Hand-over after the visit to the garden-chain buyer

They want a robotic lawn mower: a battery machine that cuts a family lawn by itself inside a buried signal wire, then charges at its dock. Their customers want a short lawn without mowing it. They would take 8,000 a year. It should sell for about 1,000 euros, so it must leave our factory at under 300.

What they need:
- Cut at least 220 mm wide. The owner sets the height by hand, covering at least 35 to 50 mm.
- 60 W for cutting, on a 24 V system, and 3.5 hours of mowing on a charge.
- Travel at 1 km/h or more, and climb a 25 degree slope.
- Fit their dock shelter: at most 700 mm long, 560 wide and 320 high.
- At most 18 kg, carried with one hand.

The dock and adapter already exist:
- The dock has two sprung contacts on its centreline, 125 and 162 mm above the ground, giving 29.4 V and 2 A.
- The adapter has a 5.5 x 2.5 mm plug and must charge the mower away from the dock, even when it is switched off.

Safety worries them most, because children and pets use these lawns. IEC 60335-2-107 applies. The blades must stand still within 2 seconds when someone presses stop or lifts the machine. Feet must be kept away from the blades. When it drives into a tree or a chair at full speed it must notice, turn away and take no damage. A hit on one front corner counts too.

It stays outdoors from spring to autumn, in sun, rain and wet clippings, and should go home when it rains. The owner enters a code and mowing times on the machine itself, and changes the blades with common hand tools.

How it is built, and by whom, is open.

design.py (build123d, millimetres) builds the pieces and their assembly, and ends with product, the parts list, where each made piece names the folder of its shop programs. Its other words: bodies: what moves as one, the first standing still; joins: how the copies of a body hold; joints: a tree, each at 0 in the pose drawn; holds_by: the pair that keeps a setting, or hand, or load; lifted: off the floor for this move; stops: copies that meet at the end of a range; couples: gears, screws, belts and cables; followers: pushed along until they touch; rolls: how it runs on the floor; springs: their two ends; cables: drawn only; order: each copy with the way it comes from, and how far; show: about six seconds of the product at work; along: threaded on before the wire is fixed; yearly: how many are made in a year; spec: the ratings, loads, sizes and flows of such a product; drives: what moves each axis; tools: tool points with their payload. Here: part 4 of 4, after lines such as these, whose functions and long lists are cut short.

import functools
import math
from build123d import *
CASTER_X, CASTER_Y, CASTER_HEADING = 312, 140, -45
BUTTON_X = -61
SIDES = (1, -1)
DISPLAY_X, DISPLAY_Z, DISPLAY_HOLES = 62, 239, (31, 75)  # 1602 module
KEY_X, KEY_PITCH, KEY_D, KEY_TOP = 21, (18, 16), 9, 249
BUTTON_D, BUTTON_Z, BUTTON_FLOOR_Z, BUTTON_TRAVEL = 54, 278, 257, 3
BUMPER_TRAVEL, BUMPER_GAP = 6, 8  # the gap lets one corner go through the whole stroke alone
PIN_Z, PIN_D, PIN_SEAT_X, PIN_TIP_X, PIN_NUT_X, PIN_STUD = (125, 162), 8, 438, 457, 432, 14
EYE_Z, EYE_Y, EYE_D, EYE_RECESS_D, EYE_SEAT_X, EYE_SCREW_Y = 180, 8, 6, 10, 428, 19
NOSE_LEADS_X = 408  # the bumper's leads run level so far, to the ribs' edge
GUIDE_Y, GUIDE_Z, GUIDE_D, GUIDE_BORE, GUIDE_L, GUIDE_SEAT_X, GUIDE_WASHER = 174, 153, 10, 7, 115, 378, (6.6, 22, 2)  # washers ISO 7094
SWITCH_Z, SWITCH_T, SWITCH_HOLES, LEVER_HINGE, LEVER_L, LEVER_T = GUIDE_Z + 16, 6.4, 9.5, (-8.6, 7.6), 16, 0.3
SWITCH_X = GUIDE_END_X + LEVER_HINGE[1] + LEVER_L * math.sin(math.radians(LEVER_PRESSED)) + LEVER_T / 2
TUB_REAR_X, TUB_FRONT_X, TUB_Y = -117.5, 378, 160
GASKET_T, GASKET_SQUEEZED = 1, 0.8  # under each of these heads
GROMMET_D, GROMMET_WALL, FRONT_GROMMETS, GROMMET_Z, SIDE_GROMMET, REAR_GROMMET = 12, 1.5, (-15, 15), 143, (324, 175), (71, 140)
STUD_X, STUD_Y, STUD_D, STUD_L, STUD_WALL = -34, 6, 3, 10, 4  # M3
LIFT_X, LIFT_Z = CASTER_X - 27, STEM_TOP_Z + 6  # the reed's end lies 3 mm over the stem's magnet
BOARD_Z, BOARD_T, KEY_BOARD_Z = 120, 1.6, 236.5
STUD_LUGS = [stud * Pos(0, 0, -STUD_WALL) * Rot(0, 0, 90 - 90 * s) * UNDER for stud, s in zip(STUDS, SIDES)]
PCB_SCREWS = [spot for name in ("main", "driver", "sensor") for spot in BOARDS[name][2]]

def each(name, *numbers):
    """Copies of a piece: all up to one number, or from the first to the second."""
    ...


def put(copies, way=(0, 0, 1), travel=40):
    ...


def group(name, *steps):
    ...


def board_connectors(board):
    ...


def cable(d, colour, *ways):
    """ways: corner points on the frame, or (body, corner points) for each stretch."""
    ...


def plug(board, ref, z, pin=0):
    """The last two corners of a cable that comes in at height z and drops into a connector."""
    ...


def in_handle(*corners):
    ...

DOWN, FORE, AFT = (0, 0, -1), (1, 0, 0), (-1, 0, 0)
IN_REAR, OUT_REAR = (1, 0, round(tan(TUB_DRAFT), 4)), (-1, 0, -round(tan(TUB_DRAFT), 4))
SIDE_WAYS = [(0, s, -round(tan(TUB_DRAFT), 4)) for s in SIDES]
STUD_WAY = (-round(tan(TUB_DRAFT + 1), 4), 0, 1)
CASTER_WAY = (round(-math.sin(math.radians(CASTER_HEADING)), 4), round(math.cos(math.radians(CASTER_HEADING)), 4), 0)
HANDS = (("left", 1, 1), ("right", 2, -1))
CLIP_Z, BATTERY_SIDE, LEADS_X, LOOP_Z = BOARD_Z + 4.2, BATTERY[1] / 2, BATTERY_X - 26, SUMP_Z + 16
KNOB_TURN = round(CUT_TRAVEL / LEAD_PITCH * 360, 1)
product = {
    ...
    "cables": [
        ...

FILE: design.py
        *(cable(2.4, colour, ("bumper", [(PIN_NUT_X - 2.2, -10, z), (PIN_NUT_X - 2.2, -28, z), (NOSE_LEADS_X, -28, z)]),
                ("frame", [(TUB_FRONT_X + 2, -15 + side, GROMMET_Z), (325, -15 + side, GROMMET_Z), (302 - side, -40, 166), (302 - side, -106, 166), (272, -132 + side, CLIP_Z), (246, -132 + side, CLIP_Z),
                           (230, -132 + side, 154), (110, -130 + side, 154), *plug("main", "J2", 154, -2.3 * side)]))
          for colour, z, side in (("black", PIN_Z[0], -1.7), ("red", PIN_Z[1], 1.7))),
        cable(2.5, "grey", ("bumper", [(EYE_SEAT_X - 9, 0, EYE_Z), (NOSE_LEADS_X, 0, EYE_Z)]),
              ("frame", [(TUB_FRONT_X + 12, 15, 160), (TUB_FRONT_X + 12, 15, GROMMET_Z), *plug("sensor", "J6", GROMMET_Z)])),
        *(cable(2, "white", (SWITCH_X + 9.3, GUIDE_Y * s, SWITCH_Z + 8), (SIDE_GROMMET[0], GUIDE_Y * s, SIDE_GROMMET[1]), (SIDE_GROMMET[0], 135 * s, SIDE_GROMMET[1]), *plug("sensor", ref, SIDE_GROMMET[1]))
          for s, ref in ((1, "J2"), (-1, "J3"))),
        *(cable(2, "white", (LIFT_X, (CASTER_Y - 7) * s, LIFT_Z + 3), (LIFT_X, 95 * s, LIFT_Z + 3), (312, 60 * s, LIFT_Z + 3), *plug("sensor", ref, 170)) for s, ref in ((1, "J4"), (-1, "J5"))),
        cable(4, "white", (KEY_X, -39, KEY_BOARD_Z - 9.8), (KEY_X, -39, 192), (-70, -110, 192), (-70, -110, LOOP_Z), (-42, -110, LOOP_Z), (-42, -110, 181), (130, -88, 181), *plug("main", "J8", 181, -4)),
        cable(2.4, "grey", (KEY_X + 5.5, 39, KEY_BOARD_Z - 8), (42, 39, KEY_BOARD_Z - 8), (42, 20, DISPLAY_Z - 8.2), (DISPLAY_X - 3, 20, DISPLAY_Z - 8.2)),
        cable(3, "black", (BUTTON_X, 0, BUTTON_FLOOR_Z + GASKET_SQUEEZED - 28), (BUTTON_X, 0, 200), (-70, -135, 200), (-70, -135, LOOP_Z), (-45, -135, LOOP_Z), (-45, -135, 187), (130, -100, 187),
              *plug("main", "J8", 187, 6)),

        *(cable(1.4, "white", *(tuple((lug * Pos(0, -y, 2.2)).position) for y in (12, 24)), *in_handle(*[(STUD_X, -30, 163)] * (s < 0), (STUD_X, 51 + s, 165 + 2 * s), (STUD_X, 51 + s, REAR_GROMMET[1] + s),
                                                                                                       (STUD_X, 69, REAR_GROMMET[1] + s), (20, REAR_GROMMET[0], REAR_GROMMET[1] + s)),
                (-70, 66, 176 + s), (30, -128, 176 + s), *plug("main", "J9", 176 + s, 1.25 * s)) for s, lug in zip(SIDES, STUD_LUGS)),
    ],
    "order": [
        {"put": ["Tub-1"]},
        put(["Stem bush-1", "Stem bush-3"], DOWN, 20), put(["Stem bush-2", "Stem bush-4"], travel=70),
        put(each("Grommet", 2), FORE, 50), put("Grommet-3", SIDE_WAYS[0]), put("Grommet-4", SIDE_WAYS[1]), put("Grommet-5", OUT_REAR), {"put": ["Vent-1"], "path": [[20 * v for v in IN_REAR], [0, 0, 60]]},
        *(step for hand, k, s in HANDS for step in (
            # The bearings are drawn onto the shaft by its end thread; then the gearbox's boss pushes their outer rings into the housing.
            group(f"{hand} gearmotor", [f"Wheel shaft-{k}", f"Gearbox-{k}", f"Wheel motor-{k}"],
                  *(put([f"Bearing inner ring-{n}", f"Bearing outer ring-{n}"], (0, s, 0), 60) for n in (2 * k - 1, 2 * k))),
            group(f"{hand} drive", f"Axle housing-{k}", put(f"Shaft seal-{k}", (0, -s, 0)), put(f"@{hand} gearmotor", (0, -s, 0), 60), put(f"Axle seal-{k}", (0, -s, 0), 150),
                  *(put(each(name, 4 * k - 3, 4 * k), (0, s, 0), 60) for name in ("Gearbox lock washer", "Gearbox screw"))),
            put(f"@{hand} drive", (0, s, 0), 150), put(each("Housing screw", 4 * k - 3, 4 * k), (0, s, 0), 60))),
        put("Wiper ring-1", travel=110),
        group("height drive", "Height drum-1", put("Shim-1"), put("Wave washer-1"), put("Height screw-1", travel=70), {"put": ["Height screw clip-1"], "path": [[-20, 0, 0], [0, 0, -100]]}),
        put("@height drive", travel=110), put(each("Drum screw", 4), travel=140),
        group("cup", ["Height nut-1", "Height slider-1"], put("Motor cup-1")),
        put("@cup", DOWN, 170), put("End washer-1", DOWN, 100), put("End lock washer-1", DOWN, 100), put("End screw-1", DOWN, 110),
        group("cutter motor", ["Cutter motor-1", "Cutter shaft-1"], put("Base gasket-1", DOWN), put("Motor base-1", DOWN), put(each("Motor lock washer", 4), DOWN), put(each("Motor screw", 4), DOWN),
              put("Cutter seal-1", DOWN), put("Blade hub-1", DOWN), put("Set screw-1", FORE, 60)),
        put("@cutter motor", DOWN, 80), put(each("Base screw", 4), DOWN, 50), put("Comb guard-1", DOWN), put(each("Guard screw", 4), DOWN, 50),
        *(step for hand, k, s in HANDS for step in (
            group(f"{hand} caster wheel", f"Caster wheel-{k}", put(f"Caster sleeve-{k}", CASTER_WAY, 45)),
            group(f"{hand} caster", f"Caster fork-{k}", put(f"Caster stem-{k}"), put(f"@{hand} caster wheel", DOWN, 60), put(f"Caster bolt-{k}", CASTER_WAY, 70),
                  put(f"Caster nut-{k}", [-v for v in CASTER_WAY], 20)),
            put(f"@{hand} caster", DOWN, 90), put(f"Stem washer-{k}", travel=70), {"put": [f"Stem clip-{k}"], "path": [[16, 0, 0], [0, 0, 50]]})),
        put(each("Stem magnet", 2)), put(each("Lift sensor", 2)), put(each("Lift sensor screw", 2)),
        *(step for _, k, s in HANDS for step in (put([f"Bumper switch-{k}", f"Switch lever-{k}"], (0, s, 0), 30), put(each("Switch screw", 2 * k - 1, 2 * k), (0, s, 0), 30))),
        group("bumper", "Bumper carrier-1", put(each("Guide insert", 2), AFT), put("Bumper skin-1", FORE, 180), put(each("Charging pin", 2), FORE),
              put(each("Ring terminal", 2), AFT, 170), put(each("Pin nut", 2), AFT, 170), put("Infrared unit-1", AFT, 170), put(each("Infrared screw", 2), AFT, 170)),
        *(step for hand, k, _ in HANDS for step in (
            group(f"{hand} guide", f"Guide screw-{k}", put(f"Guide washer-{2 * k}", FORE, 140), put(f"Guide tube-{k}", FORE, 140)),
            put(f"@{hand} guide", AFT, 140), put(f"Bumper spring-{k}", FORE, 50), put(f"Guide washer-{2 * k - 1}", FORE, 30))),
        put("@bumper", FORE, 150),
        *(step for name in ("Fuse holder", "Main switch", "Charging socket") for step in (
            group(name.lower(), f"{name}-1", put(f"{name} gasket-1", IN_REAR)), put(f"@{name.lower()}", OUT_REAR))),
        {"put": ["Fuse holder nut-1", "Main switch nut-1", "Charging socket nut-1"], "path": [[40 * v for v in IN_REAR], [0, 0, 110]]},
        group("handle", "Handle-1", put(each("Rain stud", 2), STUD_WAY, 20), *({"put": each(name, 2), "path": [[-10 * v for v in STUD_WAY], [50, 0, 0]]} for name in ("Stud terminal", "Stud nut")),
              put("Handle cover-1", IN_REAR), put(each("Cover screw", 2), IN_REAR, 50)),
        put("@handle", OUT_REAR, 40), put(each("Handle screw", 4), OUT_REAR, 60),
        *(step for board in ("main", "driver", "sensor") for step in (group(f"{board} board", f"{board.title()} board-1", put(board_connectors(board))),)),
        put(["@main board"], travel=110), put(["@driver board"], travel=110), {"put": ["@sensor board"], "path": [[0, 0, 6], [-2, 0, 0], [0, 0, 100]]},
        put(each("Board screw", len(PCB_SCREWS)), travel=120), put(each("Cable clip", 4), travel=100), put(each("Clip screw", 4), travel=110),
        put("Battery-1", travel=120), group("strap", "Battery strap-1", put("Battery pad-1", DOWN)), put("@strap", travel=60), put(each("Strap screw", 2), travel=60),
        put("Shell seal-1", travel=70),
        group("key board", "Key board-1", put(board_connectors("key"), DOWN)),
        group("control panel", "Control panel-1", put("Display pane-1"), put("Keypad-1", DOWN), put("@key board", DOWN), put(each("Key board screw", 4), DOWN),
              put(["Display board-1", "Display screen-1"], DOWN), put(each("Display screw", 4), DOWN)),
        group("button", "Button insert-1", put("Stop button-1")), group("knob", "Height knob-1", put("Knob seal-1", DOWN)),
        group("stop switch", ["Stop switch-1", "Stop switch plunger-1"], put("Stop switch gasket-1", DOWN)),
        group("shell", "Shell-1", put("Height scale-1", DOWN, 160), put("@stop switch", travel=60), put("Stop switch nut-1", DOWN, 150), put("Button spring-1"), put("@button"),
              put("@knob", travel=60), put("Knob retainer-1", DOWN, 130), put("Drain seal-1", DOWN, 130), put("Panel grommet-1", travel=60),
              put(each("Well magnet", 2)), put("Panel gasket-1", travel=70), put("@control panel", travel=70), put(each("Panel screw", 4), travel=70),
              put(["Left skirt-1", "Right skirt-1"], DOWN, 120), put(each("Skirt screw", 6), DOWN, 130)),
        *(step for hand, k, s in HANDS for step in (
            group(f"{hand} wheel", f"Drive wheel-{k}", put(f"Wheel hub-{k}", (0, -s, 0))),
            put(f"@{hand} wheel", (0, s, 0)), put(f"Wheel washer-{k}", (0, s, 0)), put(f"Wheel lock washer-{k}", (0, s, 0)), put(f"Wheel screw-{k}", (0, s, 0), 50), put(f"Hub cap-{k}", (0, s, 0)))),
        put("@shell", travel=160), put(each("Nose screw", 2), DOWN, 220),
        put(each("Shell washer", 4), travel=80), put(each("Shell screw", 4), travel=80),
        group("hinge", "Hinge bracket-1", put("Hinge pin-1", (0, 1, 0), 140)),
        put("@hinge", travel=60), put(each("Bracket screw", 2), travel=70), group("lid", "Lid-1", put(each("Lid magnet", 2), DOWN)), put("@lid", travel=60),
        group("blades", "Blade carrier-1", put(each("Blade", 4), DOWN, 20), put(each("Blade screw", 4), DOWN, 20), put(each("Blade nut", 4), travel=20)),
        put("@blades", DOWN, 60), put("Carrier washer-1", DOWN, 60), put("Carrier lock washer-1", DOWN, 60), put("Carrier screw-1", DOWN, 70),
    ],
    "show": [
        {"move": {"lid": 95}, "seconds": 0.8},
        {"move": {"knob": KNOB_TURN * 0.9}, "seconds": 1.2},
        {"move": {"lid": 0, "left caster.turn": -CASTER_HEADING, "right caster.turn": -CASTER_HEADING}, "seconds": 0.8},
        {"move": {"roll": 700, "cutter": 5400, "left caster wheel": 1070, "right caster wheel": 1070}, "seconds": 2.1, "steady": True},
        {"move": {"bumper": BUMPER_TRAVEL, "cutter": 5940}, "seconds": 0.2, "steady": True},
        {"move": {"roll": 400, "bumper": 0, "cutter": 8280, "left caster.turn": 180 - CASTER_HEADING, "right caster.turn": 180 - CASTER_HEADING, "left caster wheel": 1500, "right caster wheel": 1500}, "seconds": 0.9, "steady": True},
        {"move": {"stop button": BUTTON_TRAVEL, "cutter": 8640}, "seconds": 0.4},
    ],
    "spec": {"size": [628, 495, 281], "grams": 15500, "volts": 24, "watts": 60, "run_hours": 3.5},
}
